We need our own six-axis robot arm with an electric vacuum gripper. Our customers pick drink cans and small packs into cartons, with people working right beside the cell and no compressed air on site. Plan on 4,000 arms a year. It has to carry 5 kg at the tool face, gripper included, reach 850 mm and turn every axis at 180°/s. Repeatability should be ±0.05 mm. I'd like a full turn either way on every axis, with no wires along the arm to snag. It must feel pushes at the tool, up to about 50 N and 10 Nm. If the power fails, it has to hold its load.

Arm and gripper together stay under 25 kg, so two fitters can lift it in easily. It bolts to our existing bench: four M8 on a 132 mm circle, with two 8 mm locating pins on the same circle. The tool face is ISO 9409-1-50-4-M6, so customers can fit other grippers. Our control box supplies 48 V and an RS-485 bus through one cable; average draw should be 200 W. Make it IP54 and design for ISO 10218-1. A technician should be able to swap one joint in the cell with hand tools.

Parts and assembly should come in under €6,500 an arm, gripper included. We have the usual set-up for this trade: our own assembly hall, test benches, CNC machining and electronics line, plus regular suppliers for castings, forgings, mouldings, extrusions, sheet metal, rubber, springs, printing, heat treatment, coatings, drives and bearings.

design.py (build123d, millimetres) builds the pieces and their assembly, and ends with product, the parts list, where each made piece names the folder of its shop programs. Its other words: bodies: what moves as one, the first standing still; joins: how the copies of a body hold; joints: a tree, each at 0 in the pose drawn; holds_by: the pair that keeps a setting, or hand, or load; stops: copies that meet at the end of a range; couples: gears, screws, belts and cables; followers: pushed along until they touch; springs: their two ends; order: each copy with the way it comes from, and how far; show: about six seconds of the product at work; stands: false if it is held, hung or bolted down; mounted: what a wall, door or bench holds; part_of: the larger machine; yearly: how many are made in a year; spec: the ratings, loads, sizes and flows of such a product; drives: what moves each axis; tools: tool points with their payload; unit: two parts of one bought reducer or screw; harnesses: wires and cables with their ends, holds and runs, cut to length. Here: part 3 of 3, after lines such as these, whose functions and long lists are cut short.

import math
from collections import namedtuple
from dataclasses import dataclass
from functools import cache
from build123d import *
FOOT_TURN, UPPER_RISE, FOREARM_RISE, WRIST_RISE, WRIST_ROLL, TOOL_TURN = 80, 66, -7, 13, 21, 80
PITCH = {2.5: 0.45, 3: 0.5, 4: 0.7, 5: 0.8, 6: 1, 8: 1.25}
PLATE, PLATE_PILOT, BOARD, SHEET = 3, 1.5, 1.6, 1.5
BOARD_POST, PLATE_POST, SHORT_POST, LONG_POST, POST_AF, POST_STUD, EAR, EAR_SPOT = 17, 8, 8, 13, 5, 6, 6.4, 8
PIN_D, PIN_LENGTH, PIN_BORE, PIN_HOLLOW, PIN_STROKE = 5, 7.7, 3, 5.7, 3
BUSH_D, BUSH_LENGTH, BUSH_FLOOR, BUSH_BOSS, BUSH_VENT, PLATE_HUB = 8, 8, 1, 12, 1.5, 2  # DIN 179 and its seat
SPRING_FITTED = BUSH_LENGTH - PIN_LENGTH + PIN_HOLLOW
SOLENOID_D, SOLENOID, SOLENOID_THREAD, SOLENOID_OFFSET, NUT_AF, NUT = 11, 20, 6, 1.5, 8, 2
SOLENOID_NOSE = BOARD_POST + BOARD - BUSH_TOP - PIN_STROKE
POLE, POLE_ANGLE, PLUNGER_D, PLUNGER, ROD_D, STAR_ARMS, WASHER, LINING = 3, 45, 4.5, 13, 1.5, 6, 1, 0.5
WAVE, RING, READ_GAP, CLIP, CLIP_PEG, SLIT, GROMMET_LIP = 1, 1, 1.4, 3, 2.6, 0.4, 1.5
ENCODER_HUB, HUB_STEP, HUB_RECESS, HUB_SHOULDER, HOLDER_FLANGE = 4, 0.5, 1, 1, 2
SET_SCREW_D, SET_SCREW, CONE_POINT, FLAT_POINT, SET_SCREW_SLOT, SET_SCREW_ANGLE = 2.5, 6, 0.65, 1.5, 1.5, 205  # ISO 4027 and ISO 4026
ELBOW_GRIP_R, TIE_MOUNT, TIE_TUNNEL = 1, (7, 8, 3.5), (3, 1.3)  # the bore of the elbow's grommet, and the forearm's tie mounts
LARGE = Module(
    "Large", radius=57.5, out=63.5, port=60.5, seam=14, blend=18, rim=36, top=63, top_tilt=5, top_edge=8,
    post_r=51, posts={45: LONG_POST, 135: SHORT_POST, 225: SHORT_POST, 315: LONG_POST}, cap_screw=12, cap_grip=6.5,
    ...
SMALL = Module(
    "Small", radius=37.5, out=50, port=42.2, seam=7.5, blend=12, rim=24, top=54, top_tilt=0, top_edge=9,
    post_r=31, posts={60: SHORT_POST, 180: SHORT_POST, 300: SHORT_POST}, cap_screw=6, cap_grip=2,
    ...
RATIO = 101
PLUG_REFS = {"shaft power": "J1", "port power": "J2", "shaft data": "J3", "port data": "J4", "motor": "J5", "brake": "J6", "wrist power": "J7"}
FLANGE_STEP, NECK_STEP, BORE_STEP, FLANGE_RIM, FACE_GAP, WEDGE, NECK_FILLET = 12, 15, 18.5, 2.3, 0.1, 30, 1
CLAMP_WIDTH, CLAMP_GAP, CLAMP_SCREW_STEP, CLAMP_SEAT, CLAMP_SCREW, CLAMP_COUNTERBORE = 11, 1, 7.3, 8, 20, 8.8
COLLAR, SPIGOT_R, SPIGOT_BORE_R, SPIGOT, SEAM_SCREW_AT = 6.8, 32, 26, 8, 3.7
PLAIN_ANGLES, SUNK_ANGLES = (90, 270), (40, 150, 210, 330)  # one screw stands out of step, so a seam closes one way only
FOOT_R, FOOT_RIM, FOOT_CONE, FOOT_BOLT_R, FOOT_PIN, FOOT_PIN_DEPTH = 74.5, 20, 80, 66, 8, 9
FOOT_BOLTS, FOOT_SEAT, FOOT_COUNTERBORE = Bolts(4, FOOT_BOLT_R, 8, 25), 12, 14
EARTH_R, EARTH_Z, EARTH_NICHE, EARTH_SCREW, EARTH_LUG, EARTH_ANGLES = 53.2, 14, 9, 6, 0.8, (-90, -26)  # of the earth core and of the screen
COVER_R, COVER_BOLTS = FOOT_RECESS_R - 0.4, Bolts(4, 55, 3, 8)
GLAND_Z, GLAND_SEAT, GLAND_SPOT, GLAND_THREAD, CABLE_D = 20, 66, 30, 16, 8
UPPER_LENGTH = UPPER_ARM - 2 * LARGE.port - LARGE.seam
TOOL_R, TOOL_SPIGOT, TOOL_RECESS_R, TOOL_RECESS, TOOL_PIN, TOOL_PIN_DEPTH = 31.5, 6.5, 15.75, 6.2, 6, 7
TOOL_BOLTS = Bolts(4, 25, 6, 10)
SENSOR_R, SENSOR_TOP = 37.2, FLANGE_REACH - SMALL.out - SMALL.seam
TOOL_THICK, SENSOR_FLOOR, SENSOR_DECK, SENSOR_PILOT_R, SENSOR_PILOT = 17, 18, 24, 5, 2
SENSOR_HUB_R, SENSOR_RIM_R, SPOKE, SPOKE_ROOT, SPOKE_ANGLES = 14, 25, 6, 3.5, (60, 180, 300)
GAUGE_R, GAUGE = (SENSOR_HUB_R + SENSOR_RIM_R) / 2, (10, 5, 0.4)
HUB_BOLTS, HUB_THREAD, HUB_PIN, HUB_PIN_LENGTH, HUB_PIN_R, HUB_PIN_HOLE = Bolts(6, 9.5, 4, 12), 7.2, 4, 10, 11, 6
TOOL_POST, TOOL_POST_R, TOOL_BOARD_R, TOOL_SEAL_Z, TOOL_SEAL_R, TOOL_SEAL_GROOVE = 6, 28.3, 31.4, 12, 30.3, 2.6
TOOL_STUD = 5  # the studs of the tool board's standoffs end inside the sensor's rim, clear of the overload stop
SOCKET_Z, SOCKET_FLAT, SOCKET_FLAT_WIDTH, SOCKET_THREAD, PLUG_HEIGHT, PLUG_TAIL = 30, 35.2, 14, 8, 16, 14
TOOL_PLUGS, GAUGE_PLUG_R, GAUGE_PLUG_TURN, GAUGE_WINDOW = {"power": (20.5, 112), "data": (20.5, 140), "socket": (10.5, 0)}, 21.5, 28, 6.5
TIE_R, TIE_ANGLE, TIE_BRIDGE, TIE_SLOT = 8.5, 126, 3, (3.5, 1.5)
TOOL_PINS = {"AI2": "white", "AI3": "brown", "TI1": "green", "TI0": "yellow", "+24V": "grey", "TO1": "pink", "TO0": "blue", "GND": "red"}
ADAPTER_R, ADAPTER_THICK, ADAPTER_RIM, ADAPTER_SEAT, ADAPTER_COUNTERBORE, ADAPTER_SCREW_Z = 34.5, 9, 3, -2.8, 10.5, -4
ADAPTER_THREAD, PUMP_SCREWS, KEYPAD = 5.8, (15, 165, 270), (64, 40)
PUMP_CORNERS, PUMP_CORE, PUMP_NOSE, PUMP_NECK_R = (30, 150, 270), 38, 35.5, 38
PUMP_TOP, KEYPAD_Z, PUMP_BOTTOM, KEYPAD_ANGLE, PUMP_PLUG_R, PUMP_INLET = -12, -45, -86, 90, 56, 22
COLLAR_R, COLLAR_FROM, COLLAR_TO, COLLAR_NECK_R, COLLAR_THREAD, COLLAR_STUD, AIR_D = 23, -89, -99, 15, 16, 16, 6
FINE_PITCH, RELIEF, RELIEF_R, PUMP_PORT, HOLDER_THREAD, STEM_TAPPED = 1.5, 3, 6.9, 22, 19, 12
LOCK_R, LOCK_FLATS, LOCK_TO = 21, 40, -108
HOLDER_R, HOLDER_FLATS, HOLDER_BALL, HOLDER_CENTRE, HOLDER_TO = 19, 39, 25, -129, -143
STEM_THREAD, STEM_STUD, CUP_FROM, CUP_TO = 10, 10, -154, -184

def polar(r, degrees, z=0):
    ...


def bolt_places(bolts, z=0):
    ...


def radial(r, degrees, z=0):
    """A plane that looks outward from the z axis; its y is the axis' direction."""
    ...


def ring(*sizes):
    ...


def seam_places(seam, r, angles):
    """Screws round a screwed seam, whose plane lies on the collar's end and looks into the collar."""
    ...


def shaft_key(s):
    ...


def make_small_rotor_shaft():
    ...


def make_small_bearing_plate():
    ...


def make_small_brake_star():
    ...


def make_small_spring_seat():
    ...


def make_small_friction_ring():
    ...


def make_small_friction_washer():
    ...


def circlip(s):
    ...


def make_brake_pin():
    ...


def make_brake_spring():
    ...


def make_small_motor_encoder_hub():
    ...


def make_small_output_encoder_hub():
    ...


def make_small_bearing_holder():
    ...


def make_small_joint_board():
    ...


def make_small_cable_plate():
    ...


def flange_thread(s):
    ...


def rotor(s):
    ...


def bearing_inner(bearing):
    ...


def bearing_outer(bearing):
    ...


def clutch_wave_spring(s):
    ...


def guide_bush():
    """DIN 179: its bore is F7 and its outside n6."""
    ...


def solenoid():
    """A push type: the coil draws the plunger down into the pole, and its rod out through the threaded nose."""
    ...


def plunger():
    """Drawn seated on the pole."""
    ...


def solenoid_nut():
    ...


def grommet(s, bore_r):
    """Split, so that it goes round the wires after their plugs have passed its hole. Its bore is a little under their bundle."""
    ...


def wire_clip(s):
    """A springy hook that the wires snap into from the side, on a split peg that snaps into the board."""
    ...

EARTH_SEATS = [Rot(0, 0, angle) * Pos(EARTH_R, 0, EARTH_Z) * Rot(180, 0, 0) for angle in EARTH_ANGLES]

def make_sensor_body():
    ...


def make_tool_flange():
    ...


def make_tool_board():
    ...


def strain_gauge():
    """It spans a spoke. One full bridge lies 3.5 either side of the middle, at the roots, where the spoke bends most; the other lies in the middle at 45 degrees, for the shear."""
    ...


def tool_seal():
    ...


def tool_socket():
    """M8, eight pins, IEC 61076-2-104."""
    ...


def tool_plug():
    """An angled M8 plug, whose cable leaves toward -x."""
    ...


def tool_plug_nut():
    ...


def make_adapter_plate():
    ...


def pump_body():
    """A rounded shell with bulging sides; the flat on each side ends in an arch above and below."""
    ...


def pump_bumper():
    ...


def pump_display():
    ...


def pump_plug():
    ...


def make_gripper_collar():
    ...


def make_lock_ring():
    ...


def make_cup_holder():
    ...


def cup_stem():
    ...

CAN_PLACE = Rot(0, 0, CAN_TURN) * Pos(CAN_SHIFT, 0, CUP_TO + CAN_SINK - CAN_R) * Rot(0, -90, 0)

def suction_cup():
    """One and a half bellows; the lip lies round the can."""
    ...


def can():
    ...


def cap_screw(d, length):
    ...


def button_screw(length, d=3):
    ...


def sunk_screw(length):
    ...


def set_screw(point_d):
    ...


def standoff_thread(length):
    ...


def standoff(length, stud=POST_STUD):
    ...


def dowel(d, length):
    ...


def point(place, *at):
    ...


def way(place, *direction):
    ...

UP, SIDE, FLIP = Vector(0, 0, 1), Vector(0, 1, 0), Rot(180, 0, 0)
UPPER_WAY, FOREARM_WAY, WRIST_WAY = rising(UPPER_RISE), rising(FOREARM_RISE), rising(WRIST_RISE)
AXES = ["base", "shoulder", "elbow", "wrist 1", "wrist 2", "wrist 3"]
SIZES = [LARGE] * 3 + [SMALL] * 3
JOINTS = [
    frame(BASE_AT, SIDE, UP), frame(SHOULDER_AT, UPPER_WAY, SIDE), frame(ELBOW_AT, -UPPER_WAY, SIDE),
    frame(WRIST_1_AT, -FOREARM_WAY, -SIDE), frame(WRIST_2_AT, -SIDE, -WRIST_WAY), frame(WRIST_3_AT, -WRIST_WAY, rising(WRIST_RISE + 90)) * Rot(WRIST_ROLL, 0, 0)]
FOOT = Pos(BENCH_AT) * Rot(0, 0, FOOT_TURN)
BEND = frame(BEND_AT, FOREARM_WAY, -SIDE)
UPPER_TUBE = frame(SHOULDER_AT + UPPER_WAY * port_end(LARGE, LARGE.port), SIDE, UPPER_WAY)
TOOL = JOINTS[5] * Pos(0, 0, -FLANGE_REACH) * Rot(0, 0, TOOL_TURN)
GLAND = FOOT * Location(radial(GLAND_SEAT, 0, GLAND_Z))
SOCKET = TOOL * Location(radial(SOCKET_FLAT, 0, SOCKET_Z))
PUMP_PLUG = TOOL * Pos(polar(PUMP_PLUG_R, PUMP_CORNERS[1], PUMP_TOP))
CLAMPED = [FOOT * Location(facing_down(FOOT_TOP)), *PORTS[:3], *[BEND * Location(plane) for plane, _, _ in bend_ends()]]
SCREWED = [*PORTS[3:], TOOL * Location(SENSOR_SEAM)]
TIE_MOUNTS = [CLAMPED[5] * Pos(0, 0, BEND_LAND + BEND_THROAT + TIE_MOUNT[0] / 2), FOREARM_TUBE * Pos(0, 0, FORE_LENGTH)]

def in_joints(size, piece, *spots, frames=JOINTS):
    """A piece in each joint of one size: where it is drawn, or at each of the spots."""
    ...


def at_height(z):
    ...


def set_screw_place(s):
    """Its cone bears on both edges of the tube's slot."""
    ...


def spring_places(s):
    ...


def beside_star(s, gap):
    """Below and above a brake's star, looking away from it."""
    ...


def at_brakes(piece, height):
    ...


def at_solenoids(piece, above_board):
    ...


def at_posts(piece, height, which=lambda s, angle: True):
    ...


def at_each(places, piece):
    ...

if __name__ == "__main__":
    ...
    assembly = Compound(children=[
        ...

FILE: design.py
        *in_joints(SMALL, rotor(SMALL)),  # Small rotor
        *in_joints(SMALL, make_small_rotor_shaft()),  # Small rotor shaft
        *in_joints(SMALL, shaft_key(SMALL)),  # Small shaft key
        *in_joints(SMALL, make_small_bearing_plate()),  # Small bearing plate
        *in_joints(SMALL, make_small_spring_seat()),  # Small spring seat
        *in_joints(SMALL, clutch_wave_spring(SMALL), *spring_places(SMALL)),  # Small wave spring
        *in_joints(SMALL, make_small_friction_washer(), *beside_star(SMALL, LINING)),  # Small friction washer
        *in_joints(SMALL, make_small_friction_ring(), *beside_star(SMALL, 0)),  # Small friction ring
        *in_joints(SMALL, make_small_brake_star(), at_height(SMALL.star)),  # Small brake star
        *in_joints(SMALL, circlip(SMALL), at_height(SMALL.circlip_at)),  # Small circlip
        *in_joints(SMALL, make_small_motor_encoder_hub(), at_height(SMALL.motor_hub)),  # Small motor encoder hub
        *in_joints(SMALL, make_small_output_encoder_hub(), Rot(0, 0, SET_SCREW_ANGLE)),  # Small output encoder hub
        *in_joints(SMALL, bearing_inner(SMALL.tube_bearing), at_height(SMALL.top_bearing)),  # Small hub bearing inner ring
        *in_joints(SMALL, bearing_outer(SMALL.tube_bearing), at_height(SMALL.top_bearing)),  # Small hub bearing outer ring
        *in_joints(SMALL, make_small_bearing_holder()),  # Small bearing holder
        *in_joints(SMALL, ring(SMALL.encoder.bore_r, SMALL.encoder.r, 0, RING), at_height(SMALL.motor_ring), at_height(SMALL.output_ring)),  # Small encoder ring
        *in_joints(SMALL, make_small_joint_board(), at_height(SMALL.board)),  # Small joint board
        *in_joints(SMALL, make_small_cable_plate(), at_height(SMALL.cable_plate)),  # Small cable plate
        *in_joints(SMALL, grommet(SMALL, SMALL.grommet[0]), at_height(SMALL.roof)),  # Small grommet
        *in_joints(SMALL, wire_clip(SMALL), at_height(SMALL.board + BOARD)),  # Small wire clip

        *[joint * set_screw_place(s) * set_screw(CONE_POINT) for joint, s in zip(JOINTS, SIZES)],  # Set screw
        *[joint * Location(radial(s.flat + SET_SCREW, 0, s.motor_hub + ENCODER_HUB / 2)) * set_screw(FLAT_POINT) for joint, s in zip(JOINTS, SIZES)],  # Flat set screw
        *at_brakes(guide_bush(), lambda s: s.bush_top),  # Guide bush
        *at_brakes(make_brake_pin(), lambda s: s.bush_top - PIN_LENGTH),  # Brake pin
        *at_brakes(make_brake_spring(), lambda s: s.bush_floor),  # Brake spring
        *at_solenoids(solenoid(), BOARD),  # Solenoid
        *at_solenoids(plunger(), BOARD),  # Solenoid plunger
        *at_solenoids(solenoid_nut(), -NUT),  # Solenoid nut
        *at_posts(standoff(BOARD_POST, POST_STUD + 2), lambda s, a: s.deck),  # Board standoff
        *at_posts(standoff(PLATE_POST), lambda s, a: s.board + BOARD),  # Plate standoff
        *at_posts(standoff(SHORT_POST), lambda s, a: s.cable_plate + SHEET, lambda s, a: s.posts[a] == SHORT_POST),  # Cap standoff
        *at_posts(standoff(LONG_POST), lambda s, a: s.cable_plate + SHEET, lambda s, a: s.posts[a] == LONG_POST),  # Long cap standoff

        TOOL * make_sensor_body(),  # Sensor body-1
        TOOL * make_tool_flange(),  # Tool flange-1
        TOOL * at_height(TOOL_SEAL_Z) * tool_seal(),  # Tool seal-1
        TOOL * Pos(-HUB_PIN_R, 0, SENSOR_FLOOR - HUB_PIN_LENGTH / 2) * dowel(HUB_PIN, HUB_PIN_LENGTH),  # Hub dowel-1
        *[TOOL * Pos(p) * button_screw(HUB_BOLTS.length, HUB_BOLTS.d) for p in bolt_places(HUB_BOLTS, SENSOR_DECK)],  # Hub screw
        *at_each([TOOL * Rot(0, 0, a) * Pos(GAUGE_R, 0, SENSOR_DECK) for a in SPOKE_ANGLES], strain_gauge()),  # Strain gauge
        *[TOOL * Rot(0, 0, a) * Pos(TOOL_POST_R, 0, SENSOR_DECK) * Rot(0, 0, 30) * standoff(TOOL_POST, TOOL_STUD) for a in SPOKE_ANGLES],  # Tool standoff
        TOOL * at_height(SENSOR_DECK + TOOL_POST) * make_tool_board(),  # Tool board-1
        *[TOOL * Pos(polar(TOOL_POST_R, a, SENSOR_DECK + TOOL_POST + BOARD)) * button_screw(5) for a in SPOKE_ANGLES],  # Tool board screw
        SOCKET * tool_socket(),  # Tool socket-1
        SOCKET * tool_plug_nut(),  # Tool plug nut-1
        SOCKET * tool_plug(),  # Tool plug-1

        TOOL * Pos(TOOL_BOLTS.r, 0, -6) * dowel(TOOL_PIN, 12),  # Tool dowel-1
        TOOL * make_adapter_plate(),  # Adapter plate-1
        *[TOOL * Pos(p) * FLIP * cap_screw(6, TOOL_BOLTS.length) for p in bolt_places(TOOL_BOLTS, ADAPTER_SEAT)],  # Adapter screw
        TOOL * pump_body(),  # Vacuum generator-1
        *at_each([TOOL * Rot(0, 0, a - PUMP_CORNERS[0]) for a in PUMP_CORNERS], pump_bumper()),  # Generator bumper
        TOOL * pump_display(),  # Generator display-1
        *[TOOL * Location(radial(PUMP_NECK_R - 0.2, a, ADAPTER_SCREW_Z)) * sunk_screw(8) for a in PUMP_SCREWS],  # Generator screw
        PUMP_PLUG * pump_plug(),  # Generator inlet-1
        TOOL * make_gripper_collar(),  # Gripper collar-1
        TOOL * make_lock_ring(),  # Lock ring-1
        TOOL * make_cup_holder(),  # Cup holder-1
        TOOL * cup_stem(),  # Cup stem-1
        TOOL * suction_cup(),  # Suction cup-1
        TOOL * CAN_PLACE * can(),  # Can-1
    ])


# ================================================================ the product
LINKS = ["foot", "turret", "upper arm", "forearm", "wrist link 1", "wrist link 2", "tool"]
HOUSING_LINKS = [LINKS[n] for n in (1, 2, 2, 3, 4, 5)]  # base and shoulder turn about their own outputs
OUTPUT_LINKS = [LINKS[n] for n in (0, 1, 3, 4, 5, 6)]
CLAMP_LINKS = [LINKS[n] for n in (0, 1, 2, 2, 3, 3)]
HOUSINGS = ["Large housing-1", "Large housing-2", "Large housing-3", "Small housing-1", "Long port housing-1", "Small housing-2"]
DRAWN_AT = [-FOOT_TURN, UPPER_RISE - 90, FOREARM_RISE - UPPER_RISE, FOREARM_RISE - WRIST_RISE, WRIST_ROLL - 90, TOOL_TURN - 180]  # from each axis' zero
GREY, BLUE, BRIGHT = "#727277 paint", "#a3c6e0 plastic", "aluminium"
WROUGHT, DIE_CAST, SENSOR_ALLOY = "aluminium 6061-T6", "aluminium A380", "aluminium 7075-T6"
GEAR_PARTS = ("gear outer ring", "gear rollers", "gear seal", "flexspline", "gear output ring", "wave generator")


def numbered(piece, count, before=0):
    return [f"{piece}-{before + n + 1}" for n in range(count)]


def several(k, piece, count):
    """The copies in joint k of a piece that comes in two sizes."""
    return numbered(f"{SIZES[k].name} {piece}", count, k % 3 * count)


def one(k, piece):
    return several(k, piece, 1)[0]


def grommet_copy(k):
    return "Elbow grommet-1" if AXES[k] == "elbow" else one(k, "grommet")


def gap_fillers(k):
    return [f"Gap filler-{k + 1}"] if SIZES[k] is LARGE else []


def clutch_springs(k):
    return several(k, SIZES[k].springs.name, SIZES[k].springs.count)


def standoffs(k, piece, length=None):
    counts = [sum(length in (None, post) for post in s.posts.values()) for s in SIZES]
    return numbered(piece, counts[k], sum(counts[:k]))


def cap_standoffs(k):
    return standoffs(k, "Cap standoff", SHORT_POST) + standoffs(k, "Long cap standoff", LONG_POST)


def clamp_copies(n):
    """Plain half, tapped half, flat ring and screws of a clamped seam."""
    own = [f"Clamp half-{n + 1}", f"Tapped clamp half-{n + 1}", f"Large flat ring-{n + 1}"] if n < 5 else ["Forearm clamp half-1", "Tapped forearm clamp half-1", "Forearm flat ring-1"]
    return own + numbered("Clamp screw", 2, 2 * n)


def seam_screws(n):
    return numbered("Countersunk wrist screw", len(SUNK_ANGLES), n * len(SUNK_ANGLES)) + numbered("Wrist screw", len(PLAIN_ANGLES), n * len(PLAIN_ANGLES))


def thread(male, d, start, end, pitch=None):
    return {"male": male, "d": d, "pitch": pitch or PITCH[d], "from": start, "to": end}


def made(material, finish, *names, **more):
    return {name: {"folder": name.lower().replace(" ", "_"), "material": material, "finish": finish, **more} for name in names}


def bought(name, material, finish, grams, *threads):
    return {"bought": name, "material": material, "finish": finish, "grams": grams, **({"threads": threads} if threads else {})}


def bought_standoff(length, stud=POST_STUD):
    ends = thread(True, 3, (0, 0, 0), (0, 0, -stud)), thread(False, 3, (0, 0, length), (0, 0, length - standoff_thread(length)))
    return bought(f"hexagon spacer M3 x {length}, male-female, male end {stud} long", "brass", "brass", round(0.15 * length, 1), *ends)


def bought_grommet(s, bore_r):
    return bought(f"split grommet for a {2 * s.grommet[1]:g} mm hole, {2 * bore_r:g} mm bore", "rubber", "black rubber", 0.4)

def module_pieces(s, gear_size, gear_grams, motor, motor_grams):
    gear = f"hollow high-torque strain wave reducer size {gear_size}, {RATIO}:1, with crossed roller output bearing, output ring drilled to order"
    outer, rollers, seal, spline, output, cam = gear_grams
    flange_holes = [thread(False, s.flange_bolts.d, p, p + UP * flange_thread(s)) for p in bolt_places(s.flange_bolts, s.gear_face)]
    seals = {name: f"shaft seal {2 * r:g} x {2 * (r + s.seal[0]):g} x {s.seal[1]}" for name, r in (("shaft seal", s.land_r), ("bore seal", s.journal_r))}
    spring = f"{s.springs.name} {s.springs.d} x {s.springs.bore} x {s.springs.thick}, {s.springs.free - (s.springs.count - 1) * s.springs.thick:g} free"
    own = {
        "gear outer ring": bought(gear, "steel", "steel", outer),
        "gear rollers": bought(gear, "steel", "chrome", rollers),
        "gear seal": bought(gear, "rubber NBR", "black rubber", seal),
        "flexspline": bought(gear, "steel", "blackened steel", spline),
        "gear output ring": bought(gear, "steel", "steel", output, *flange_holes),
        "wave generator": bought(gear, "steel", "steel", cam),
        "stator": bought(motor, "steel", "copper", motor_grams[0]),
        "rotor": bought(motor, "steel", "blackened steel", motor_grams[1]),
        "bearing inner ring": {"bought": f"BEARING {s.bearing.name}"},
        "bearing outer ring": {"bought": f"BEARING {s.bearing.name}"},
        **{f"hub bearing {side} ring": bought(f"thin ball bearing {s.tube_bearing.name}-ZZ, {2 * s.tube_bearing.bore_r:g} x {2 * s.tube_bearing.r:g} x {s.tube_bearing.width}", "steel", "steel", 2.9 if s is LARGE else 1.5)
           for side in ("inner", "outer")},
        **{name: bought(kind, "rubber NBR", "black rubber", 3) for name, kind in seals.items()},
        "preload washer": {**bought(f"wave washer for a {2 * s.bearing.r:g} mm bore", "spring steel", "blackened steel", 0.5), "flexible": True},
        s.springs.name: {**bought(spring if s is LARGE else f"{spring}, three turns crest to crest, 9.7 N a mm", "spring steel", "blackened steel", 2.8 if s is LARGE else 0.5), "flexible": True},
        "circlip": {**bought(f"circlip DIN 471 {s.circlip.d} x {s.circlip.thick}", "spring steel", "blackened steel", 1.9 if s is LARGE else 0.7), "flexible": True},
        "shaft key": bought(f"parallel key DIN 6885 A {s.key.width} x {s.key.width} x {s.key.length}", "steel C45", "steel", 0.8 if s is LARGE else 0.2),
        "encoder ring": bought(
            f"nonius magnetic ring {2 * s.encoder.bore_r:g} x {2 * s.encoder.r:g} x {RING}, two tracks of 32 and 31 pole pairs, {s.encoder.pole} mm poles", "ferrite", "dark grey plastic", 3.3 if s is LARGE else 1.8),
        "grommet": bought_grommet(s, s.grommet[0]),
        "wire clip": bought(f"open push-mount cable clip for a {2 * s.grommet[0]:g} mm bundle", "PA6", "white plastic", 0.15),
        "gear screw": {"bought": f"ISO4762 M{s.gear_bolts.d}x{s.gear_bolts.length}"},
        "flange screw": {"bought": f"ISO4762 M{s.flange_bolts.d}x{s.flange_bolts.length}"},
        "cap screw": {"bought": f"ISO7380 M3x{s.cap_screw}", "finish": "steel"},
    }
    pieces = {f"{s.name} {name}": entry for name, entry in own.items()}
    for material, finish, *names in (
        ("PC-ABS", BLUE, "cap"), ("foam", "black rubber", "cap gasket"), ("rubber EPDM", "black rubber", "flat ring"), ("PTFE", "white plastic", "wear ring"),
        (WROUGHT, BRIGHT, "output flange", "cable tube", "output encoder hub", "bearing holder"), ("steel C45", "blackened steel", "rotor shaft", "brake star", "motor encoder hub", "spring seat"),
        (DIE_CAST, BRIGHT, "bearing plate"), ("phenolic laminate", "brown plastic", "friction ring"), ("steel DC01", "blackened steel", "friction washer"),
        ("aluminium 5052-H32", BRIGHT, "cable plate"), ("FR4", "green plastic", "joint board"),
    ):
        pieces |= made(material, finish, *[f"{s.name} {name}" for name in names])
    return pieces


def all_pieces():
    generator, lead = "electric vacuum generator 24 V 13 W with pump, check valve, release valve that stays shut unpowered, sensor and keypad", "angled M8 plug, 8 pins"
    magnet = f"tubular push solenoid actuator {SOLENOID_D} x {SOLENOID} with a {POLE_ANGLE} degree conical pole, 6 V 1.2 W, 2.5 N seated; 1.2 N at {PIN_STROKE} mm on a pulse of twice the voltage"

    def fine(male, start, end):
        return thread(male, COLLAR_THREAD, (0, 0, start), (0, 0, end), FINE_PITCH)

    def stem(male, length):
        return thread(male, STEM_THREAD, (0, 0, HOLDER_TO), (0, 0, HOLDER_TO + length), 1)

    return {
        **made(WROUGHT, BRIGHT, "Foot", "Upper tube", "Forearm tube", "Tool flange", "Adapter plate"),
        **made(SENSOR_ALLOY, BRIGHT, "Sensor body"),
        **made(WROUGHT, BRIGHT, "Clamp half", "Tapped clamp half", "Forearm clamp half", "Tapped forearm clamp half"),
        **made(DIE_CAST, GREY, "Large housing", "Small housing", "Long port housing"),
        **made("aluminium A356", GREY, "Elbow counterpart"),
        **made("aluminium 5052-H32", BRIGHT, "Foot cover"),
        **made("rubber EPDM", "black rubber", "Forearm flat ring"),
        **made("foam", "black rubber", "Foot gasket"),
        **made("bolt steel 23MnB4", "steel", "Brake pin"),
        **made("spring steel", "steel", "Brake spring"),
        # The gripper's threads go in with sealant, and the lock ring jams the holder.
        **made(WROUGHT, BRIGHT, "Gripper collar", threads=[fine(True, COLLAR_TO - RELIEF, LOCK_TO - COLLAR_STUD), fine(True, PUMP_BOTTOM + RELIEF, PUMP_BOTTOM + RELIEF + COLLAR_STUD)]),
        **made(WROUGHT, BRIGHT, "Lock ring", threads=[fine(False, COLLAR_TO, LOCK_TO)]),
        **made(WROUGHT, "white paint", "Cup holder", threads=[fine(False, LOCK_TO, LOCK_TO - HOLDER_THREAD), stem(False, STEM_TAPPED)]),
        **made("FR4", "green plastic", "Tool board"),
        **module_pieces(LARGE, 25, (730, 45, 5, 115, 585, 190), "frameless servo motor 85 x 21, 48 V, 1.65 Nm at 13 A, 2 Nm at 16 A peak", (710, 265)),
        **module_pieces(SMALL, 14, (210, 12, 2, 38, 178, 45), "frameless servo motor 50 x 14, 48 V, 0.25 Nm at 2 A, 0.38 Nm at 3 A peak", (190, 40)),
        "Solenoid": bought(magnet, "steel", "zinc steel", 11, thread(True, SOLENOID_THREAD, (0, 0, 0), (0, 0, -SOLENOID_NOSE), 0.5)),
        "Solenoid plunger": bought(magnet, "steel", "steel", 1.6),
        "Solenoid nut": bought(f"panel nut M{SOLENOID_THREAD} x 0.5", "brass", "nickel", 0.5, thread(False, SOLENOID_THREAD, (0, 0, 0), (0, 0, NUT), 0.5)),
        "Guide bush": bought(f"hardened bush DIN 179 A {PIN_D} x {BUSH_D} x {BUSH_LENGTH}", "steel", "steel", 1.9),
        **{name: bought(f"{kind} point set screw M{SET_SCREW_D} x {SET_SCREW} (ISO {standard})", "steel", "blackened steel", 0.15, thread(True, SET_SCREW_D, (0, 0, 0), (0, 0, 1 - SET_SCREW)))
           for name, kind, standard in (("Set screw", "cone", 4027), ("Flat set screw", "flat", 4026))},
        "Gap filler": bought("two-part thermal gap filler, 3.6 W/mK", "silicone", "#7fa6c9 rubber", 4.5),
        "Elbow grommet": bought_grommet(LARGE, ELBOW_GRIP_R),
        "Tie mount": bought("bonded saddle mount for a 2.5 mm cable tie", "PA6", "white plastic", 0.15),
        "Board standoff": bought_standoff(BOARD_POST, POST_STUD + 2),
        "Plate standoff": bought_standoff(PLATE_POST),
        "Cap standoff": bought_standoff(SHORT_POST),
        "Long cap standoff": bought_standoff(LONG_POST),
        "Tool standoff": bought_standoff(TOOL_POST, TOOL_STUD),
        "Foot bolt": {"bought": f"ISO4762 M{FOOT_BOLTS.d}x{FOOT_BOLTS.length}", "finish": "zinc steel", "hosted": True},
        "Tool board screw": {"bought": "ISO7380 M3x5"},
        "Earth screw": {"bought": f"ISO4762 M4x{EARTH_SCREW}"},
        "Cover screw": {"bought": f"ISO7380 M3x{COVER_BOLTS.length}"},
        "Clamp screw": {"bought": f"ISO4762 M5x{CLAMP_SCREW}"},
        "Wrist screw": {"bought": "ISO4762 M3x6"},
        "Hub screw": {"bought": f"ISO7380 M4x{HUB_BOLTS.length}"},
        "Adapter screw": {"bought": f"ISO4762 M6x{TOOL_BOLTS.length}"},
        **{name: bought(f"countersunk Torx screw M3 x {length} (ISO 14581)", "steel", "steel", 0.6, thread(True, 3, (0, 0, -1.3), (0, 0, -length)))
           for name, length in (("Countersunk wrist screw", 10), ("Generator screw", 8))},
        "Tool dowel": {"bought": "ISO2338 6x12"},
        "Hub dowel": {"bought": f"ISO2338 {HUB_PIN}x{HUB_PIN_LENGTH}"},
        "Cable gland": {"bought": "GLAND M16", "finish": "black plastic"},
        "Tool seal": {"bought": "ORING 60x2"},
        "Strain gauge": bought("transducer foil strain gauge for aluminium, two full bridges of 1 kilohm, bending and shear", "polyimide", "orange plastic", 0.1),
        "Tool socket": bought("M8 panel socket, 8 pins, 30 V 1.5 A, with leads", "brass", "nickel", 5, thread(True, 8, (0, 0, 0), (0, 0, -5), 1), thread(True, 8, (0, 0, 1.5), (0, 0, 7), 1)),
        "Tool plug nut": bought(lead, "brass", "nickel", 3, thread(False, 8, (0, 0, 2), (0, 0, 7), 1)),
        "Tool plug": bought(lead, "PA6", "black plastic", 3),
        "Vacuum generator": bought(generator, "PA6", "#dedcdf plastic", 690, thread(False, COLLAR_THREAD, (0, 0, PUMP_BOTTOM), (0, 0, PUMP_BOTTOM + PUMP_PORT), FINE_PITCH)),
        "Generator bumper": bought(generator, "PA6", "#232c44 plastic", 25),
        "Generator display": bought(generator, "PC", "#3b3d80 plastic", 5),
        "Generator inlet": bought(generator, "PA6", "black plastic", 5),
        "Cup stem": bought("bellows suction cup 37 mm on an M10 x 1 nipple", "aluminium", BRIGHT, 6, stem(True, STEM_STUD)),
        "Suction cup": bought("bellows suction cup 37 mm on an M10 x 1 nipple", "rubber", "#12804a rubber", 11),
        "Can": {**bought("drink can 0.5 l", "aluminium", "#1f3a47 paint", 520), "prop": True},
    }


def all_bodies():
    bodies = {link: [] for link in LINKS}
    bodies["foot"] += ["Foot-1"]
    bodies["upper arm"] += ["Upper tube-1"]
    bodies["forearm"] += ["Elbow counterpart-1", "Forearm tube-1", *numbered("Tie mount", 2)]
    for piece, count in {
        "Sensor body": 1, "Tool flange": 1, "Tool seal": 1, "Hub dowel": 1, "Hub screw": HUB_BOLTS.count, "Strain gauge": 3, "Tool standoff": 3, "Tool board": 1, "Tool board screw": 3, "Tool socket": 1,
        "Tool plug nut": 1, "Tool plug": 1, "Tool dowel": 1, "Adapter plate": 1, "Adapter screw": TOOL_BOLTS.count, "Vacuum generator": 1, "Generator bumper": 3, "Generator display": 1,
        "Generator screw": 3, "Generator inlet": 1, "Gripper collar": 1, "Lock ring": 1, "Cup holder": 1, "Cup stem": 1, "Suction cup": 1, "Can": 1,
    }.items():
        bodies["tool"] += numbered(piece, count)
    for n, link in enumerate(CLAMP_LINKS):
        bodies[link] += clamp_copies(n)
    for n, link in enumerate(LINKS[3:]):
        bodies[link] += [*seam_screws(n), f"Small flat ring-{n + 1}"]
    for k, s in enumerate(SIZES):
        front_outer, rear_outer = several(k, "bearing outer ring", 2)
        bodies[HOUSING_LINKS[k]] += [
            HOUSINGS[k], rear_outer, f"Solenoid-{k + 1}", f"Solenoid nut-{k + 1}", f"Guide bush-{k + 1}", f"Brake spring-{k + 1}", grommet_copy(k), *gap_fillers(k),
            *[one(k, p) for p in (*GEAR_PARTS[:4], "stator", "shaft seal", "wear ring", "bearing plate", "joint board", "cable plate", "bearing holder", "hub bearing outer ring", "wire clip", "cap gasket", "cap")],
            *several(k, "gear screw", s.gear_bolts.count), *several(k, "cap screw", len(s.posts)), *standoffs(k, "Board standoff"), *standoffs(k, "Plate standoff"), *cap_standoffs(k)]
        motor_ring, output_ring = several(k, "encoder ring", 2)
        bodies[OUTPUT_LINKS[k]] += [
            front_outer, output_ring, f"Set screw-{k + 1}", *several(k, "flange screw", s.flange_bolts.count),
            *[one(k, p) for p in ("gear output ring", "output flange", "bore seal", "preload washer", "cable tube", "output encoder hub", "hub bearing inner ring")]]
        bodies[f"{AXES[k]} rotor"] = [
            *[one(k, p) for p in ("rotor shaft", "rotor", "shaft key", "wave generator", "spring seat", "circlip", "motor encoder hub")], motor_ring, f"Flat set screw-{k + 1}",
            *clutch_springs(k), *[copy for p in ("friction ring", "friction washer", "bearing inner ring") for copy in several(k, p, 2)]]
        bodies[f"{AXES[k]} star"] = [one(k, "brake star")]
        bodies[f"{AXES[k]} brake"] = [f"Brake pin-{k + 1}"]
        bodies[f"{AXES[k]} plunger"] = [f"Solenoid plunger-{k + 1}"]
    return bodies


def module_joins(k):
    (front_inner, rear_inner), (motor_ring, output_ring) = several(k, "bearing inner ring", 2), several(k, "encoder ring", 2)
    shaft, flange, tube = one(k, "rotor shaft"), one(k, "output flange"), one(k, "cable tube")
    return [
        [one(k, "stator"), HOUSINGS[k], "glue"], [one(k, "shaft seal"), HOUSINGS[k], "press"], [one(k, "wear ring"), HOUSINGS[k], "press"],
        [one(k, "rotor"), shaft, "glue"], [front_inner, shaft, "press"], [rear_inner, shaft, "press"], [one(k, "hub bearing inner ring"), one(k, "output encoder hub"), "press"],
        [one(k, "cap gasket"), one(k, "cap"), "glue"], [motor_ring, one(k, "motor encoder hub"), "glue"], [one(k, "bore seal"), flange, "press"],
        [tube, flange, "press"], [output_ring, one(k, "output encoder hub"), "glue"], [f"Guide bush-{k + 1}", one(k, "bearing plate"), "press"],
        [several(k, "bearing outer ring", 2)[1], one(k, "bearing plate"), "glue"], [one(k, "bearing holder"), one(k, "cable plate"), "glue"],
        [one(k, "wire clip"), one(k, "joint board"), "snap"], *[[filler, one(k, "bearing plate"), "glue"] for filler in gap_fillers(k)],
        *[[lining, washer, "glue"] for lining, washer in zip(several(k, "friction ring", 2), several(k, "friction washer", 2))]]


def put(copies, direction=None, travel=150):
    step = {"put": [copies] if isinstance(copies, str) else list(copies)}
    return step if direction is None else {**step, "from": direction, "travel": travel}


def group(name, *steps):
    return {"group": name, "steps": list(steps)}


def module_order(k):
    """A joint is built and tested on the bench, with the wires through its shaft and without its cap; the test includes the star's slip torque and stores the encoders' zero.
    Its board comes off from the cap's side, over the wires' plugs, after grommet, cable plate and encoder hub; the motor's hub and the brake follow it."""
    s, axis, back, front = SIZES[k], AXES[k], way(JOINTS[k]), -way(JOINTS[k])
    front_bearing, rear_bearing = zip(several(k, "bearing inner ring", 2), several(k, "bearing outer ring", 2))
    motor_ring, output_ring = several(k, "encoder ring", 2)
    faces = zip(("lower", "upper"), several(k, "friction washer", 2), several(k, "friction ring", 2), (back, front))
    clutch = [one(k, "spring seat"), *clutch_springs(k), f"@{axis} lower face", one(k, "brake star"), f"@{axis} upper face", one(k, "circlip")]
    return [
        *[group(f"{axis} {name} face", put(washer), put(lining, side)) for name, washer, lining, side in faces],
        group(f"{axis} motor encoder", put(one(k, "motor encoder hub")), put(motor_ring, back)),
        group(f"{axis} cap", put(one(k, "cap")), put(one(k, "cap gasket"), front)),
        group(f"{axis} plate", put(one(k, "bearing plate")), put(f"Guide bush-{k + 1}", back), put(rear_bearing, front)),
        # A sleeve through the plate's bore presses on the bearing's inner ring.
        group(f"{axis} shaft", put(one(k, "rotor shaft")), put(one(k, "rotor"), back), put(f"@{axis} plate", back)),
        group(f"{axis} output", put(one(k, "output flange")), put(one(k, "bore seal"), back), put(one(k, "cable tube"), back)),
        group(f"{axis} encoder", put(one(k, "output encoder hub")), put([one(k, "hub bearing inner ring"), one(k, "hub bearing outer ring")], back), put(output_ring, front)),
        group(
            f"{axis} board", put(one(k, "joint board")), put([f"Solenoid-{k + 1}", f"Solenoid plunger-{k + 1}"], back), put(f"Solenoid nut-{k + 1}", front),
            put(one(k, "wire clip"), back)),
        group(f"{axis} top", put(one(k, "cable plate")), put(one(k, "bearing holder"), back)),
        # The hollow shaft goes in on a mandrel from the gear's bore, which keeps the magnets off the stator until the plate is screwed down.
        group(
            f"{axis} joint", put(HOUSINGS[k]), put(one(k, "shaft seal"), front), put(one(k, "stator"), back), put(f"@{axis} shaft", back),
            put(standoffs(k, "Board standoff"), back), {"put": [one(k, "shaft key")], "path": [way(JOINTS[k], 4, 0, 0), front * 60]},
            put([one(k, p) for p in GEAR_PARTS], front), put(several(k, "gear screw", s.gear_bolts.count), front), put(front_bearing, front), put(one(k, "preload washer"), front),
            put(one(k, "wear ring"), front), put(f"@{axis} output", front), put(several(k, "flange screw", s.flange_bolts.count), front),
            *[put(copy, back) for copy in (f"Brake spring-{k + 1}", f"Brake pin-{k + 1}", *clutch, f"@{axis} motor encoder")],
            put(f"Flat set screw-{k + 1}", way(JOINTS[k], 1, 0, 0), 12),  # the key reaches it through the port
            *[{"put": [filler], "in_place": "poured"} for filler in gap_fillers(k)], put(f"@{axis} board", back), put(standoffs(k, "Plate standoff"), back),
            # The output's ring is let down onto a 0.4 mm feeler over its reader, and its hub is locked there.
            put(f"@{axis} encoder", back), put(f"Set screw-{k + 1}", way(JOINTS[k], polar(1, SET_SCREW_ANGLE)), 60),
            put(f"@{axis} top", back), put(cap_standoffs(k), back), *([put(grommet_copy(k), back, 20)] if 0 < k < 5 else []))]


def clamp_order(n, link, toward):
    plain_half, tapped_half, _, *screws = clamp_copies(n)
    across = way(CLAMPED[n], 0, 1, 0)
    return [put(link, toward, 40), put(tapped_half, -across, 60), put(plain_half, across, 60), put(screws, across, 60)]


def screwed_order(n, link):
    screws = zip(seam_screws(n), seam_places(SCREWED[n], SPIGOT_R, SUNK_ANGLES + PLAIN_ANGLES))
    return [put(link, way(SCREWED[n]), 30), *[put(copy, way(place), 15) for copy, place in screws]]


def whole_order():
    """All screws go in with threadlocker, but for those of the caps and the two earth screws."""
    back, front = way(TOOL), -way(TOOL)
    return [
        *[step for k in range(6) for step in module_order(k)],
        group("sealed flange", put("Tool flange-1"), put("Tool seal-1", back), put("Hub dowel-1", back)),
        group(
            "sensor", put("Sensor body-1"), put(numbered("Strain gauge", 3), back), put("@sealed flange", front), put(numbered("Hub screw", HUB_BOLTS.count), back),
            put("Tool socket-1", way(SOCKET)), put(numbered("Tool standoff", 3), back), put("Tool board-1", back), put(numbered("Tool board screw", 3), back)),
        group("bend", put("Elbow counterpart-1"), {"put": ["Tie mount-1"], "path": [way(TIE_MOUNTS[0], -5, 0, 0), FOREARM_WAY * 30]}),
        group("forearm", put("Forearm tube-1"), {"put": ["Tie mount-2"], "path": [way(TIE_MOUNTS[1], -5, 0, 0), FOREARM_WAY * 30]}),
        put("Foot-1"), put("Cable gland-1", way(GLAND), 30), put(numbered("Earth screw", len(EARTH_SEATS)), -UP, 80), *clamp_order(0, "@base joint", UP), put(one(0, "grommet"), UP, 20),
        put("Foot gasket-1", -UP, 20), put("Foot cover-1", -UP, 20), put(numbered("Cover screw", COVER_BOLTS.count), -UP, 20),
        *[{"put": [bolt], "path": [UP * 35, way(FOOT, p)]} for bolt, p in zip(numbered("Foot bolt", FOOT_BOLTS.count), bolt_places(FOOT_BOLTS))],
        *clamp_order(1, "@shoulder joint", SIDE), *clamp_order(2, "Upper tube-1", UPPER_WAY), *clamp_order(3, "@elbow joint", UPPER_WAY),
        *clamp_order(4, "@bend", -SIDE), *clamp_order(5, "@forearm", FOREARM_WAY),
        *[step for n, link in enumerate(("@wrist 1 joint", "@wrist 2 joint", "@wrist 3 joint", "@sensor")) for step in screwed_order(n, link)], put(one(5, "grommet"), back, 20),
        # The flat rings are closed: each is slid onto a link before its seam is shut, and now stretched into place
        *[{"put": [band], "in_place": "opened"} for band in (*numbered("Large flat ring", 5), "Forearm flat ring-1", *numbered("Small flat ring", 4))],
        *[put(copies, way(JOINTS[k]), 60) for k, s in enumerate(SIZES) for copies in (f"@{AXES[k]} cap", several(k, "cap screw", len(s.posts)))],
        put("Tool dowel-1", front), put("Adapter plate-1", front), put(numbered("Adapter screw", TOOL_BOLTS.count), front),
        put(["Vacuum generator-1", *numbered("Generator bumper", 3), "Generator display-1", "Generator inlet-1"], front),
        *[put(copy, way(TOOL, polar(1, a)), 15) for copy, a in zip(numbered("Generator screw", 3), PUMP_SCREWS)],
        put("Gripper collar-1", front), put("Lock ring-1", front), put("Cup holder-1", front), put(["Cup stem-1", "Suction cup-1"], front),
        put(["Tool plug nut-1", "Tool plug-1"], way(SOCKET), 20), put("Can-1", front)]


# ---------------------------------------------------------------- wiring
Span = namedtuple("Span", "name after near far pins gauge amps length net", defaults=["+48V"])
SPANS = [  # each end is a joint's number, and whether the wires reach its board by the shaft or by the port
    Span("Shoulder", "@shoulder joint", (1, "shaft"), (0, "port"), 4, 22, 3.2, 188),
    Span("Upper arm", "@elbow joint", (1, "port"), (2, "port"), 4, 22, 2.4, 120),
    Span("Forearm", "@wrist 1 joint", (2, "shaft"), (3, "port"), 2, 24, 1.6, 245, "WRIST48V>+48V"),
    Span("Wrist 1", "@wrist 2 joint", (3, "shaft"), (4, "port"), 2, 26, 1.3, 194),
    Span("Wrist 2", "@wrist 3 joint", (4, "shaft"), (5, "port"), 2, 26, 1.1, 144),
    Span("Wrist 3", "@sensor", (5, "shaft"), None, 2, 26, 0.9, 119, "+48V>IN48V")]
FOREARM_RUNS = 286, 65  # from tie to tie, and on to wrist 1
TAILS = {
    LARGE: {"shaft power": 44, "shaft data": 50, "wrist power": 47, "port power": 48, "port data": 64, "motor": 76, "brake": 22},
    SMALL: {"shaft power": 37, "shaft data": 38, "port power": 35, "port data": 44, "motor": 65, "brake": 22}}
TAPE_PITCH, TOOL_TAILS = 80, {"power": 25, "data": 23}
Side = namedtuple("Side", "ends hold runs way_out")


def board_plug(k, name):
    return {"board": one(k, "joint board"), "ref": PLUG_REFS[name]}


def arch(k, start, plug, below_top=8):
    """The top of a loop from that place over to a plug, under the cap."""
    s = SIZES[k]
    middle = (Vector(start) + polar(*s.plugs[plug])) / 2
    return point(JOINTS[k], middle.X, middle.Y, s.top - below_top)


def joint_side(name, k, by, after):
    """The plugs pass the shaft or the port one behind the other. Then a split grommet grips the wires where they leave the shaft, or an open clip where they come up from the port."""
    s, joint = SIZES[k], JOINTS[k]
    if by == "shaft":
        fork, held, way_out = (0, 0, s.roof + SHEET / 2), {"by": grommet_copy(k), "after": grommet_copy(k)}, [(0, 0, s.tube_from)]
    else:
        x, y = s.clip_eye
        fork, held, way_out = (x, y, s.board + BOARD + CLIP / 2), {"by": one(k, "wire clip"), "after": after}, [(x + 2, y, s.deck), (s.radius + 5, 0, 0)]
    plugs = {f"{name} power": "wrist power" if (k, by) == SPANS[2].near else f"{by} power", f"{name} data": f"{by} data"}
    ends = {end: {**board_plug(k, plug), "after": after, "keyed": "each tail reaches its own socket only"} for end, plug in plugs.items()}
    runs = [[name, TAILS[s][plug], arch(k, fork, plug, 4 if by == "shaft" else 8), end] for end, plug in plugs.items()]
    return Side(ends, {**held, "at": point(joint, fork), "along": way(joint)}, runs, [point(joint, p) for p in way_out])


def tool_side(name):
    """A tie on the tool board takes the twist, so that none reaches the plugs."""
    ends = {f"{name} {kind}": {"board": "Tool board-1", "ref": ref} for kind, ref in (("power", "J1"), ("data", "J2"))}
    hold = {"tie": "Tool board-1", "at": point(TOOL, polar(TIE_R, TIE_ANGLE, SENSOR_DECK + TOOL_POST + BOARD + 1.4)), "along": way(TOOL, polar(1, TIE_ANGLE))}
    runs = [[name, length, point(TOOL, polar(15, TOOL_PLUGS[kind][1], SENSOR_TOP + 1)), f"{name} {kind}"] for kind, length in TOOL_TAILS.items()]
    return Side(ends, hold, runs, [])


def bus_wires(near, span):
    """Red and black for the supply, doubled in the large joints, and black and white for the data; each wire is twisted with its return from hold to hold.
    Each is fine enough to take a whole turn either way in the straight length along its joint's axis: 2980 degrees a metre (large), 3720 (small)."""
    ways = span.pins // 2
    poles = [(span.net, "red"), ("GND", "black")] * ways
    cores = [(net, f"power.{pin}", span.gauge, colour, span.amps / ways) for pin, (net, colour) in enumerate(poles, 1)]
    cores += [("RS485_A", "data.1", 28, "white", 0.05), ("RS485_B", "data.2", 28, "black", 0.05)]
    return [[net, near(n, pin), f"far {pin}", f"AWG{size} PTFE flex {colour}", load] for n, (net, pin, size, colour, load) in enumerate(cores, 1)]


def twisted(run):
    return {"via": run, "cover": "twisted"}


def twisted_pairs(runs):
    return [twisted(run) if run[-1].endswith("data") else run for run in runs]


def arm_harness(n):
    """Each harness is fixed on the bench, to its joint, to the upper tube or to the sensor, and its free end is led through the next link before that seam is shut."""
    span = SPANS[n]
    laid = {"Upper arm": "Upper tube-1", "Wrist 3": "Tool board-1"}.get(span.name, cap_standoffs(span.near[0])[0])
    near, far = joint_side("near", *span.near, laid if span.far else span.after), joint_side("far", *span.far, span.after) if span.far else tool_side("far")
    holds, via = {"near": near.hold, "far": far.hold}, ["near", span.length, *near.way_out, *far.way_out[::-1], "far"]
    if span.name == "Upper arm":  # these wires don't twist, and are taped to the tube's wall before it is fitted
        for step, name in enumerate(("lower", "middle", "upper"), -1):
            holds[name] = {"by": "tape", "on": "Upper tube-1", "at": point(UPPER_TUBE, LARGE.radius - BORE_STEP - 1.9, 0, UPPER_LENGTH / 2 + step * TAPE_PITCH), "along": UPPER_WAY}
        via = ["near", span.length, near.way_out[0], "lower", TAPE_PITCH + 1, "middle", TAPE_PITCH + 1, "upper", span.length, far.way_out[0], "far"]
    if span.name == "Forearm":  # a tie in the counterpart's neck ends the elbow's twist, and one in the tube's spigot keeps the run still
        for n, (name, after) in enumerate((("neck", "@bend"), ("spigot", "@forearm"))):
            holds[name] = {"tie": f"Tie mount-{n + 1}", "at": point(TIE_MOUNTS[n], SPIGOT_BORE_R - TIE_MOUNT[2] - 1.3, 0, 0), "along": FOREARM_WAY, "after": after}
        via = ["near", span.length, *near.way_out, point(BEND, 12, 0, -8), "neck", FOREARM_RUNS[0], "spigot", FOREARM_RUNS[1], *far.way_out[::-1], "far"]
    return {
        "name": f"{span.name} harness", "after": laid, "ends": near.ends | far.ends, "holds": holds,
        "runs": [twisted(via), *twisted_pairs(near.runs + far.runs)], "wires": bus_wires(lambda n, pin: f"near {pin}", span)}


def base_cable():
    """It goes on to the control box. Its earth core and its screen's drain wire each end under a screw in the foot; the others lie in a loop there, which takes the base's twist."""
    span, lugs = Span("Base", "@base joint", None, (0, "shaft"), 4, 20, 4.2, 334), {name: FOOT * seat for name, seat in zip(("earth", "screen"), EARTH_SEATS)}
    far, wires = joint_side("far", *span.far, span.after), bus_wires(lambda n, pin: f"jacket.{n}", span)
    for net, lug, wire in (("PE", "earth", "AWG18 PTFE flex green-yellow"), ("SCREEN", "screen", "AWG20 PTFE flex grey")):
        wires.append([net, f"jacket.{len(wires) + 1}", f"{lug}.1", wire, 0])
    loop = [point(FOOT, polar(r, angle, z)) for r, angle, z in ((32, 45, 24), (32, 120, 30), (28, 200, 40), (14, 270, 58), (0, 0, 80))]
    return {
        "name": "Base cable", "after": span.after,
        "ends": {
            "box": {"by": "open", "at": point(FOOT, 3 * FOOT_R, 0, CABLE_D / 2 + 1), "out": -way(GLAND)},
            "jacket": {"by": "strip", "at": point(GLAND, 0, 0, -18), "along": way(GLAND)},
            **{name: {"on": f"Earth screw-{n}", "by": "ring M4", "at": lug.position, "out": way(lug, -1, 0, 0), "row": way(lug)} for n, (name, lug) in enumerate(lugs.items(), 1)},
            **{name: {**end, "fitted_in_place": True} for name, end in far.ends.items()}},  # the housings go on once the cable is through the gland
        "holds": {"gland": {"by": "Cable gland-1", "at": point(GLAND, 0, 0, 12), "along": way(GLAND)}, "far": far.hold},
        "runs": [
            ["box", 148, "gland", 30, "jacket"], ["jacket", 85, point(FOOT, polar(12, -50, 15)), "earth"], ["jacket", 55, point(FOOT, polar(24, -15, 17)), "screen"],
            twisted(["jacket", span.length, *loop, *far.way_out, "far"]), *twisted_pairs(far.runs)],
        "cables": [{
            "kind": "5x0.5 + 1x0.85 + 2x0.08 screened robot cable", "d": CABLE_D, "from": "box", "to": "jacket",
            "cores": [[net, str(n), str(n), wire, amps] for n, (net, _, _, wire, amps) in enumerate(wires, 1)]}],
        "wires": wires}


def leads(name, after, unit, plug, run, wire, amps, colours):
    """A bought unit's own wires, crimped into a plug."""
    return {
        "name": name, "after": after, "ends": {"unit": {"by": "lead", **unit}, "plug": plug}, "runs": [["unit", *run, "plug"]],
        "wires": [[net, f"unit.{n}", f"plug.{n}", f"{wire} {colour}", amps] for n, (net, colour) in enumerate(colours.items(), 1)]}


def motor_leads(k):
    s, joint = SIZES[k], JOINTS[k]
    x, y = s.stator_r + 2 * s.web - 0.5, -s.notch / 5
    unit = {"on": one(k, "stator"), "at": point(joint, s.stator_r - 1.8, 0, s.stack_to + s.winding / 2), "out": way(joint, 1, 0, 0), "row": way(joint, 0, -1, 0), "pitch": 2.2}
    run = [TAILS[s]["motor"], point(joint, x, y, s.deck), point(joint, x, y, s.cable_plate), arch(k, (x, y), "motor")]
    plug = {**board_plug(k, "motor"), "after": f"@{AXES[k]} board"}
    wire = ("AWG16 PTFE", 13) if s is LARGE else ("AWG24 PTFE", 2)
    return leads(f"Motor leads, {AXES[k]}", one(k, "stator"), unit, plug, run, *wire, {"PHASE_U": "blue", "PHASE_V": "green", "PHASE_W": "yellow"})


def brake_leads(k):
    s, joint = SIZES[k], JOINTS[k]
    out = (polar(*s.plugs["brake"]) - polar(*s.solenoid)).normalized()
    start = polar(*s.solenoid, s.board + BOARD + SOLENOID - 5) + out * (SOLENOID_D / 2)
    unit = {"on": f"Solenoid-{k + 1}", "at": point(joint, start), "out": way(joint, out), "row": way(joint, out.cross(UP)), "pitch": 1.5}
    plug = {**board_plug(k, "brake"), "after": f"@{AXES[k]} top"}
    return leads(f"Brake leads, {AXES[k]}", f"@{AXES[k]} top", unit, plug, [TAILS[s]["brake"]], "AWG28 PTFE", 0.2, {"SAFE12V": "red", "BRAKE": "black"})


def gauge_pins(n):
    return {"EXCITE": "red", f"BEND{n}_P": "green", f"BEND{n}_N": "white", f"SHEAR{n}_P": "blue", f"SHEAR{n}_N": "yellow", "GND": "black"}


def gauge_leads(n):
    angle = SPOKE_ANGLES[n]
    unit = {"on": f"Strain gauge-{n + 1}", "at": point(TOOL, polar(GAUGE_R, angle, SENSOR_DECK + GAUGE[2])), "out": way(TOOL), "row": way(TOOL, polar(1, angle)), "pitch": 0.8}
    plug = {"board": "Tool board-1", "ref": f"J{n + 4}", "keyed": "each lead reaches its own socket only"}
    run = [33, point(TOOL, polar(GAUGE_R, angle, SENSOR_TOP - 6)), point(TOOL, polar(GAUGE_R + 1, angle + GAUGE_PLUG_TURN / 2, SENSOR_TOP + 2))]
    return leads(f"Gauge leads {n + 1}", "Tool board-1", unit, plug, run, "AWG32 PTFE", 0.01, gauge_pins(n + 1))


def socket_leads():
    pins = {str(n + 1): point(SOCKET, polar(2, 45 * n, -5)) for n in range(len(TOOL_PINS))}
    unit = {"on": "Tool socket-1", "at": point(SOCKET, 0, 0, -5), "out": -way(SOCKET), "pins": pins}
    run = [32, point(TOOL, 22, 0, SENSOR_TOP - 3), point(TOOL, 16, 0, SENSOR_TOP + 3.5)]
    return leads("Socket leads", "Tool board-1", unit, {"board": "Tool board-1", "ref": "J3", "fitted_in_place": True}, run, "AWG28 PTFE", 0.6, TOOL_PINS)


def tool_cable():
    """It winds round the flange and comes down into the generator."""
    first, held, top = (point(TOOL, polar(r, angle, z)) for r, angle, z in ((50, -60, 33), (SENSOR_R + 2.7, -120, 37), (52, -185, 37)))
    return {
        "name": "Tool cable", "after": "Tool plug-1",
        "ends": {
            "flange": {"on": "Tool socket-1", "drawn": "Tool plug-1", "by": "M8 8", "at": point(SOCKET, -PLUG_TAIL, 0, PLUG_HEIGHT), "out": way(SOCKET), "exit": way(SOCKET, -1, 0, 0)},
            "generator": {"on": "Generator inlet-1", "by": "mould", "at": point(PUMP_PLUG, 0, 0, PUMP_INLET), "out": way(TOOL)}},
        "holds": {"side": {"by": "tape", "on": "Sensor body-1", "at": held, "along": way(TOOL, polar(1, 150))}},
        "runs": [["flange", 88, first, "side", 90, top, "generator"]],
        "cables": [{
            "kind": "8x0.14 black robot cable", "d": 5, "from": "flange", "to": "generator",
            "cores": [[net, str(n), str(n), colour, 0.6 if net in ("+24V", "GND") else 0.02] for n, (net, colour) in enumerate(TOOL_PINS.items(), 1)]}]}


def pin_point(k, height):
    s = SIZES[k]
    return point(JOINTS[k], polar(s.brake_r, s.brake_angle, s.bush_floor + height))


def posed(*angles):
    return dict(zip(AXES, angles))


product = {
    "name": "Six-axis collaborative robot arm with vacuum gripper",
    "yearly": 4000,
    "pieces": all_pieces(),
    "bodies": all_bodies(),
    "joins": [
        *[join for k in range(6) for join in module_joins(k)],
        *[[gauge, "Sensor body-1", "glue"] for gauge in numbered("Strain gauge", 3)],
        ["Tie mount-1", "Elbow counterpart-1", "glue"], ["Tie mount-2", "Forearm tube-1", "glue"],
        ["Tool dowel-1", "Adapter plate-1", "press"]],
    "joints": [
        # Each module turns 360 degrees either way from its zero. The arm can't follow at two of them: at the shoulder the upper arm meets the bench, and at the elbow the arm folds onto itself near 160
        *[{"name": axis, "type": "hinge", "on": LINKS[k], "moves": LINKS[k + 1], "at": point(JOINTS[k], 0, 0, SIZES[k].cam), "axis": way(JOINTS[k]), "range": [-360 - DRAWN_AT[k], 360 - DRAWN_AT[k]]}
          for k, axis in enumerate(AXES)],
        *[{"name": f"{axis} rotor", "type": "hinge", "on": HOUSING_LINKS[k], "moves": f"{axis} rotor", "at": point(JOINTS[k], 0, 0, SIZES[k].seat), "axis": way(JOINTS[k])}
          for k, axis in enumerate(AXES)],
        # The star slips at 2.0 Nm (large, 217 N) or 0.25 Nm (small, 39 N) on dry linings with a friction of 0.3. From 0.25 to 0.4 the joint
        # is held with 170 to 275 Nm or 21 to 34 Nm: above what the load asks, below what harms the gear. 0.2 mm of stack costs 17% or 5% of it.
        *[{"name": f"{axis} slip", "type": "hinge", "on": f"{axis} rotor", "moves": f"{axis} star", "at": point(JOINTS[k], 0, 0, SIZES[k].star), "axis": way(JOINTS[k]),
           "holds_by": [several(k, "friction ring", 2)[0], one(k, "brake star")]} for k, axis in enumerate(AXES)],
        # Powered, the solenoid's rod holds the pin below the star; unpowered, the spring lifts the pin into the star's path. The rod only touches the pin, so the bush takes all of the blow.
        *[{"name": f"{axis} solenoid", "type": "slide", "on": HOUSING_LINKS[k], "moves": f"{axis} plunger", "at": point(JOINTS[k], polar(*SIZES[k].solenoid, SIZES[k].board)), "axis": way(JOINTS[k]),
           "range": [0, PIN_STROKE], "holds_by": [f"Solenoid-{k + 1}", f"Solenoid plunger-{k + 1}"]} for k, axis in enumerate(AXES)],
        *[{"name": f"{axis} brake", "type": "slide", "on": HOUSING_LINKS[k], "moves": f"{axis} brake", "at": pin_point(k, SPRING_FITTED), "axis": way(JOINTS[k]), "range": [PIN_LENGTH - BUSH_LENGTH, PIN_STROKE]}
          for k, axis in enumerate(AXES)]],
    "stops": [
        {"joint": f"{axis} brake", "at": at, "between": [f"Brake pin-{k + 1}", copy]}
        for k, axis in enumerate(AXES) for at, copy in ((PIN_LENGTH - BUSH_LENGTH, one(k, "bearing plate")), (PIN_STROKE, f"Solenoid-{k + 1}"))],
    "followers": [{"joint": f"{axis} brake", "between": [f"Brake pin-{k + 1}", f"Solenoid plunger-{k + 1}"], "toward": 1} for k, axis in enumerate(AXES)],
    "springs": [{"copy": f"Brake spring-{k + 1}", "from": [HOUSING_LINKS[k], pin_point(k, 0)], "to": [f"{axis} brake", pin_point(k, SPRING_FITTED)]} for k, axis in enumerate(AXES)],
    "couples": [
        {"follows": f"{axis} rotor", "drive": axis, "ratio": -RATIO if k < 2 else RATIO, "between": [one(k, "wave generator"), one(k, "gear output ring")], "unit": True}
        for k, axis in enumerate(AXES)],
    # Motor torque x 101 x 0.75 for the gear's losses; the wrists are rated at their gear's average limit. At full speed, 3030 rpm, the motors' back EMF is 40 V.
    "drives": [
        {"joint": axis, "by": [one(k, "stator"), one(k, "rotor")], "rated": 125 if k < 3 else 14, "peak": 150 if k < 3 else 28, "speed": 180, "brake": True}
        for k, axis in enumerate(AXES)],
    "tools": [{"on": "Tool flange-1", "at": TOOL.position, "payload_kg": 5}],
    "order": whole_order(),

    # Rails: 48 V from the control box, 4.2 A as a rule and 12 A for moments, by the base cable and then from board to board (J1, J2), with the
    # twisted RS-485 pair beside it (J3, J4). The box is left out; it must feed the arm through a slow 6.3 A fuse and a soft start, and its
    # chopper takes what the joints feed back. The cable's earth core and screen end in the foot.
    # The link has 360 uF of electrolytics on each large board and 22 uF on the others, and a clamp diode on every one; above 55 V each joint shuts its bridge off.
    # The elbow's board feeds the wrists' thinner wires through a 3 A fuse (J7).
    # Each joint board makes 12 V 0.6 A for its gate drivers and brake, 5 V 0.6 A for its readers, and from that 3.3 V for its two processors.
    # The tool board has a fuse at its inlet, and makes 24 V for the tool socket, fused at 1.5 A, and 5 V 1 A; from that, 3.3 V for its logic and, apart, for the sensor.
    # Motors: three half bridges on each joint board, by the motor leads on J5; 13 A and 16 A peak (large), 2 A and 3 A peak (small).
    # Brakes: a low-side switch on each joint board, by the brake leads on J6; 0.4 A to pull in, 0.2 A to hold. Encoders: two nonius readers on each joint board, no cable.
    # Force-torque sensor: the tool board's 24-bit converter takes all six bridges at once, 1000 times a second, by the gauge leads on J4 to J6.
    # Gripper: socket leads on J3, then the tool cable.
    # Stop button: on the pendant; the drives ramp down, the control box cuts the 48 V, and the springs throw all six brake pins in.
    # Each joint's second processor can also cut the 12 V of its gate drivers and brake by itself.
    "harnesses": [base_cable(), *map(arm_harness, range(6)), *map(motor_leads, range(6)), *map(brake_leads, range(6)), *map(gauge_leads, range(3)), socket_leads(), tool_cable()],
    "show": [
        {"move": posed(15, -12, -14, -13, -21, -60), "seconds": 1.2},
        {"move": posed(-40, 22, -30, 5, -21, 95), "seconds": 1.3},
        {"move": posed(-95, 5, 12, 30, 45, 305), "seconds": 1.8},
        {"move": posed(-70, -8, -6, -1, -21, 170), "seconds": 1.2},
        {"move": posed(-20, 12, -8, 10, -10, 60), "seconds": 1},
        {"move": posed(0, 0, 0, 0, 0, 0), "seconds": 0.8}],
    "stands": False,
    "mounted": ["Foot-1"],
    "part_of": "picking cell",  # the foot's four bolts go into its bench
    "spec": {
        "grams": 21800, "volts": 48, "watts": 200, "ip": 54, "mates": [["Foot-1", "PCD 132"], ["Tool flange-1", "PCD 50"]],
        "flows": [{"of": "air", "bar": 0.75, "in": point(TOOL, 0, 0, CUP_FROM - 5), "out": point(TOOL, 0, 0, PUMP_BOTTOM + COLLAR_STUD - 1), "bore": 3}]},
}
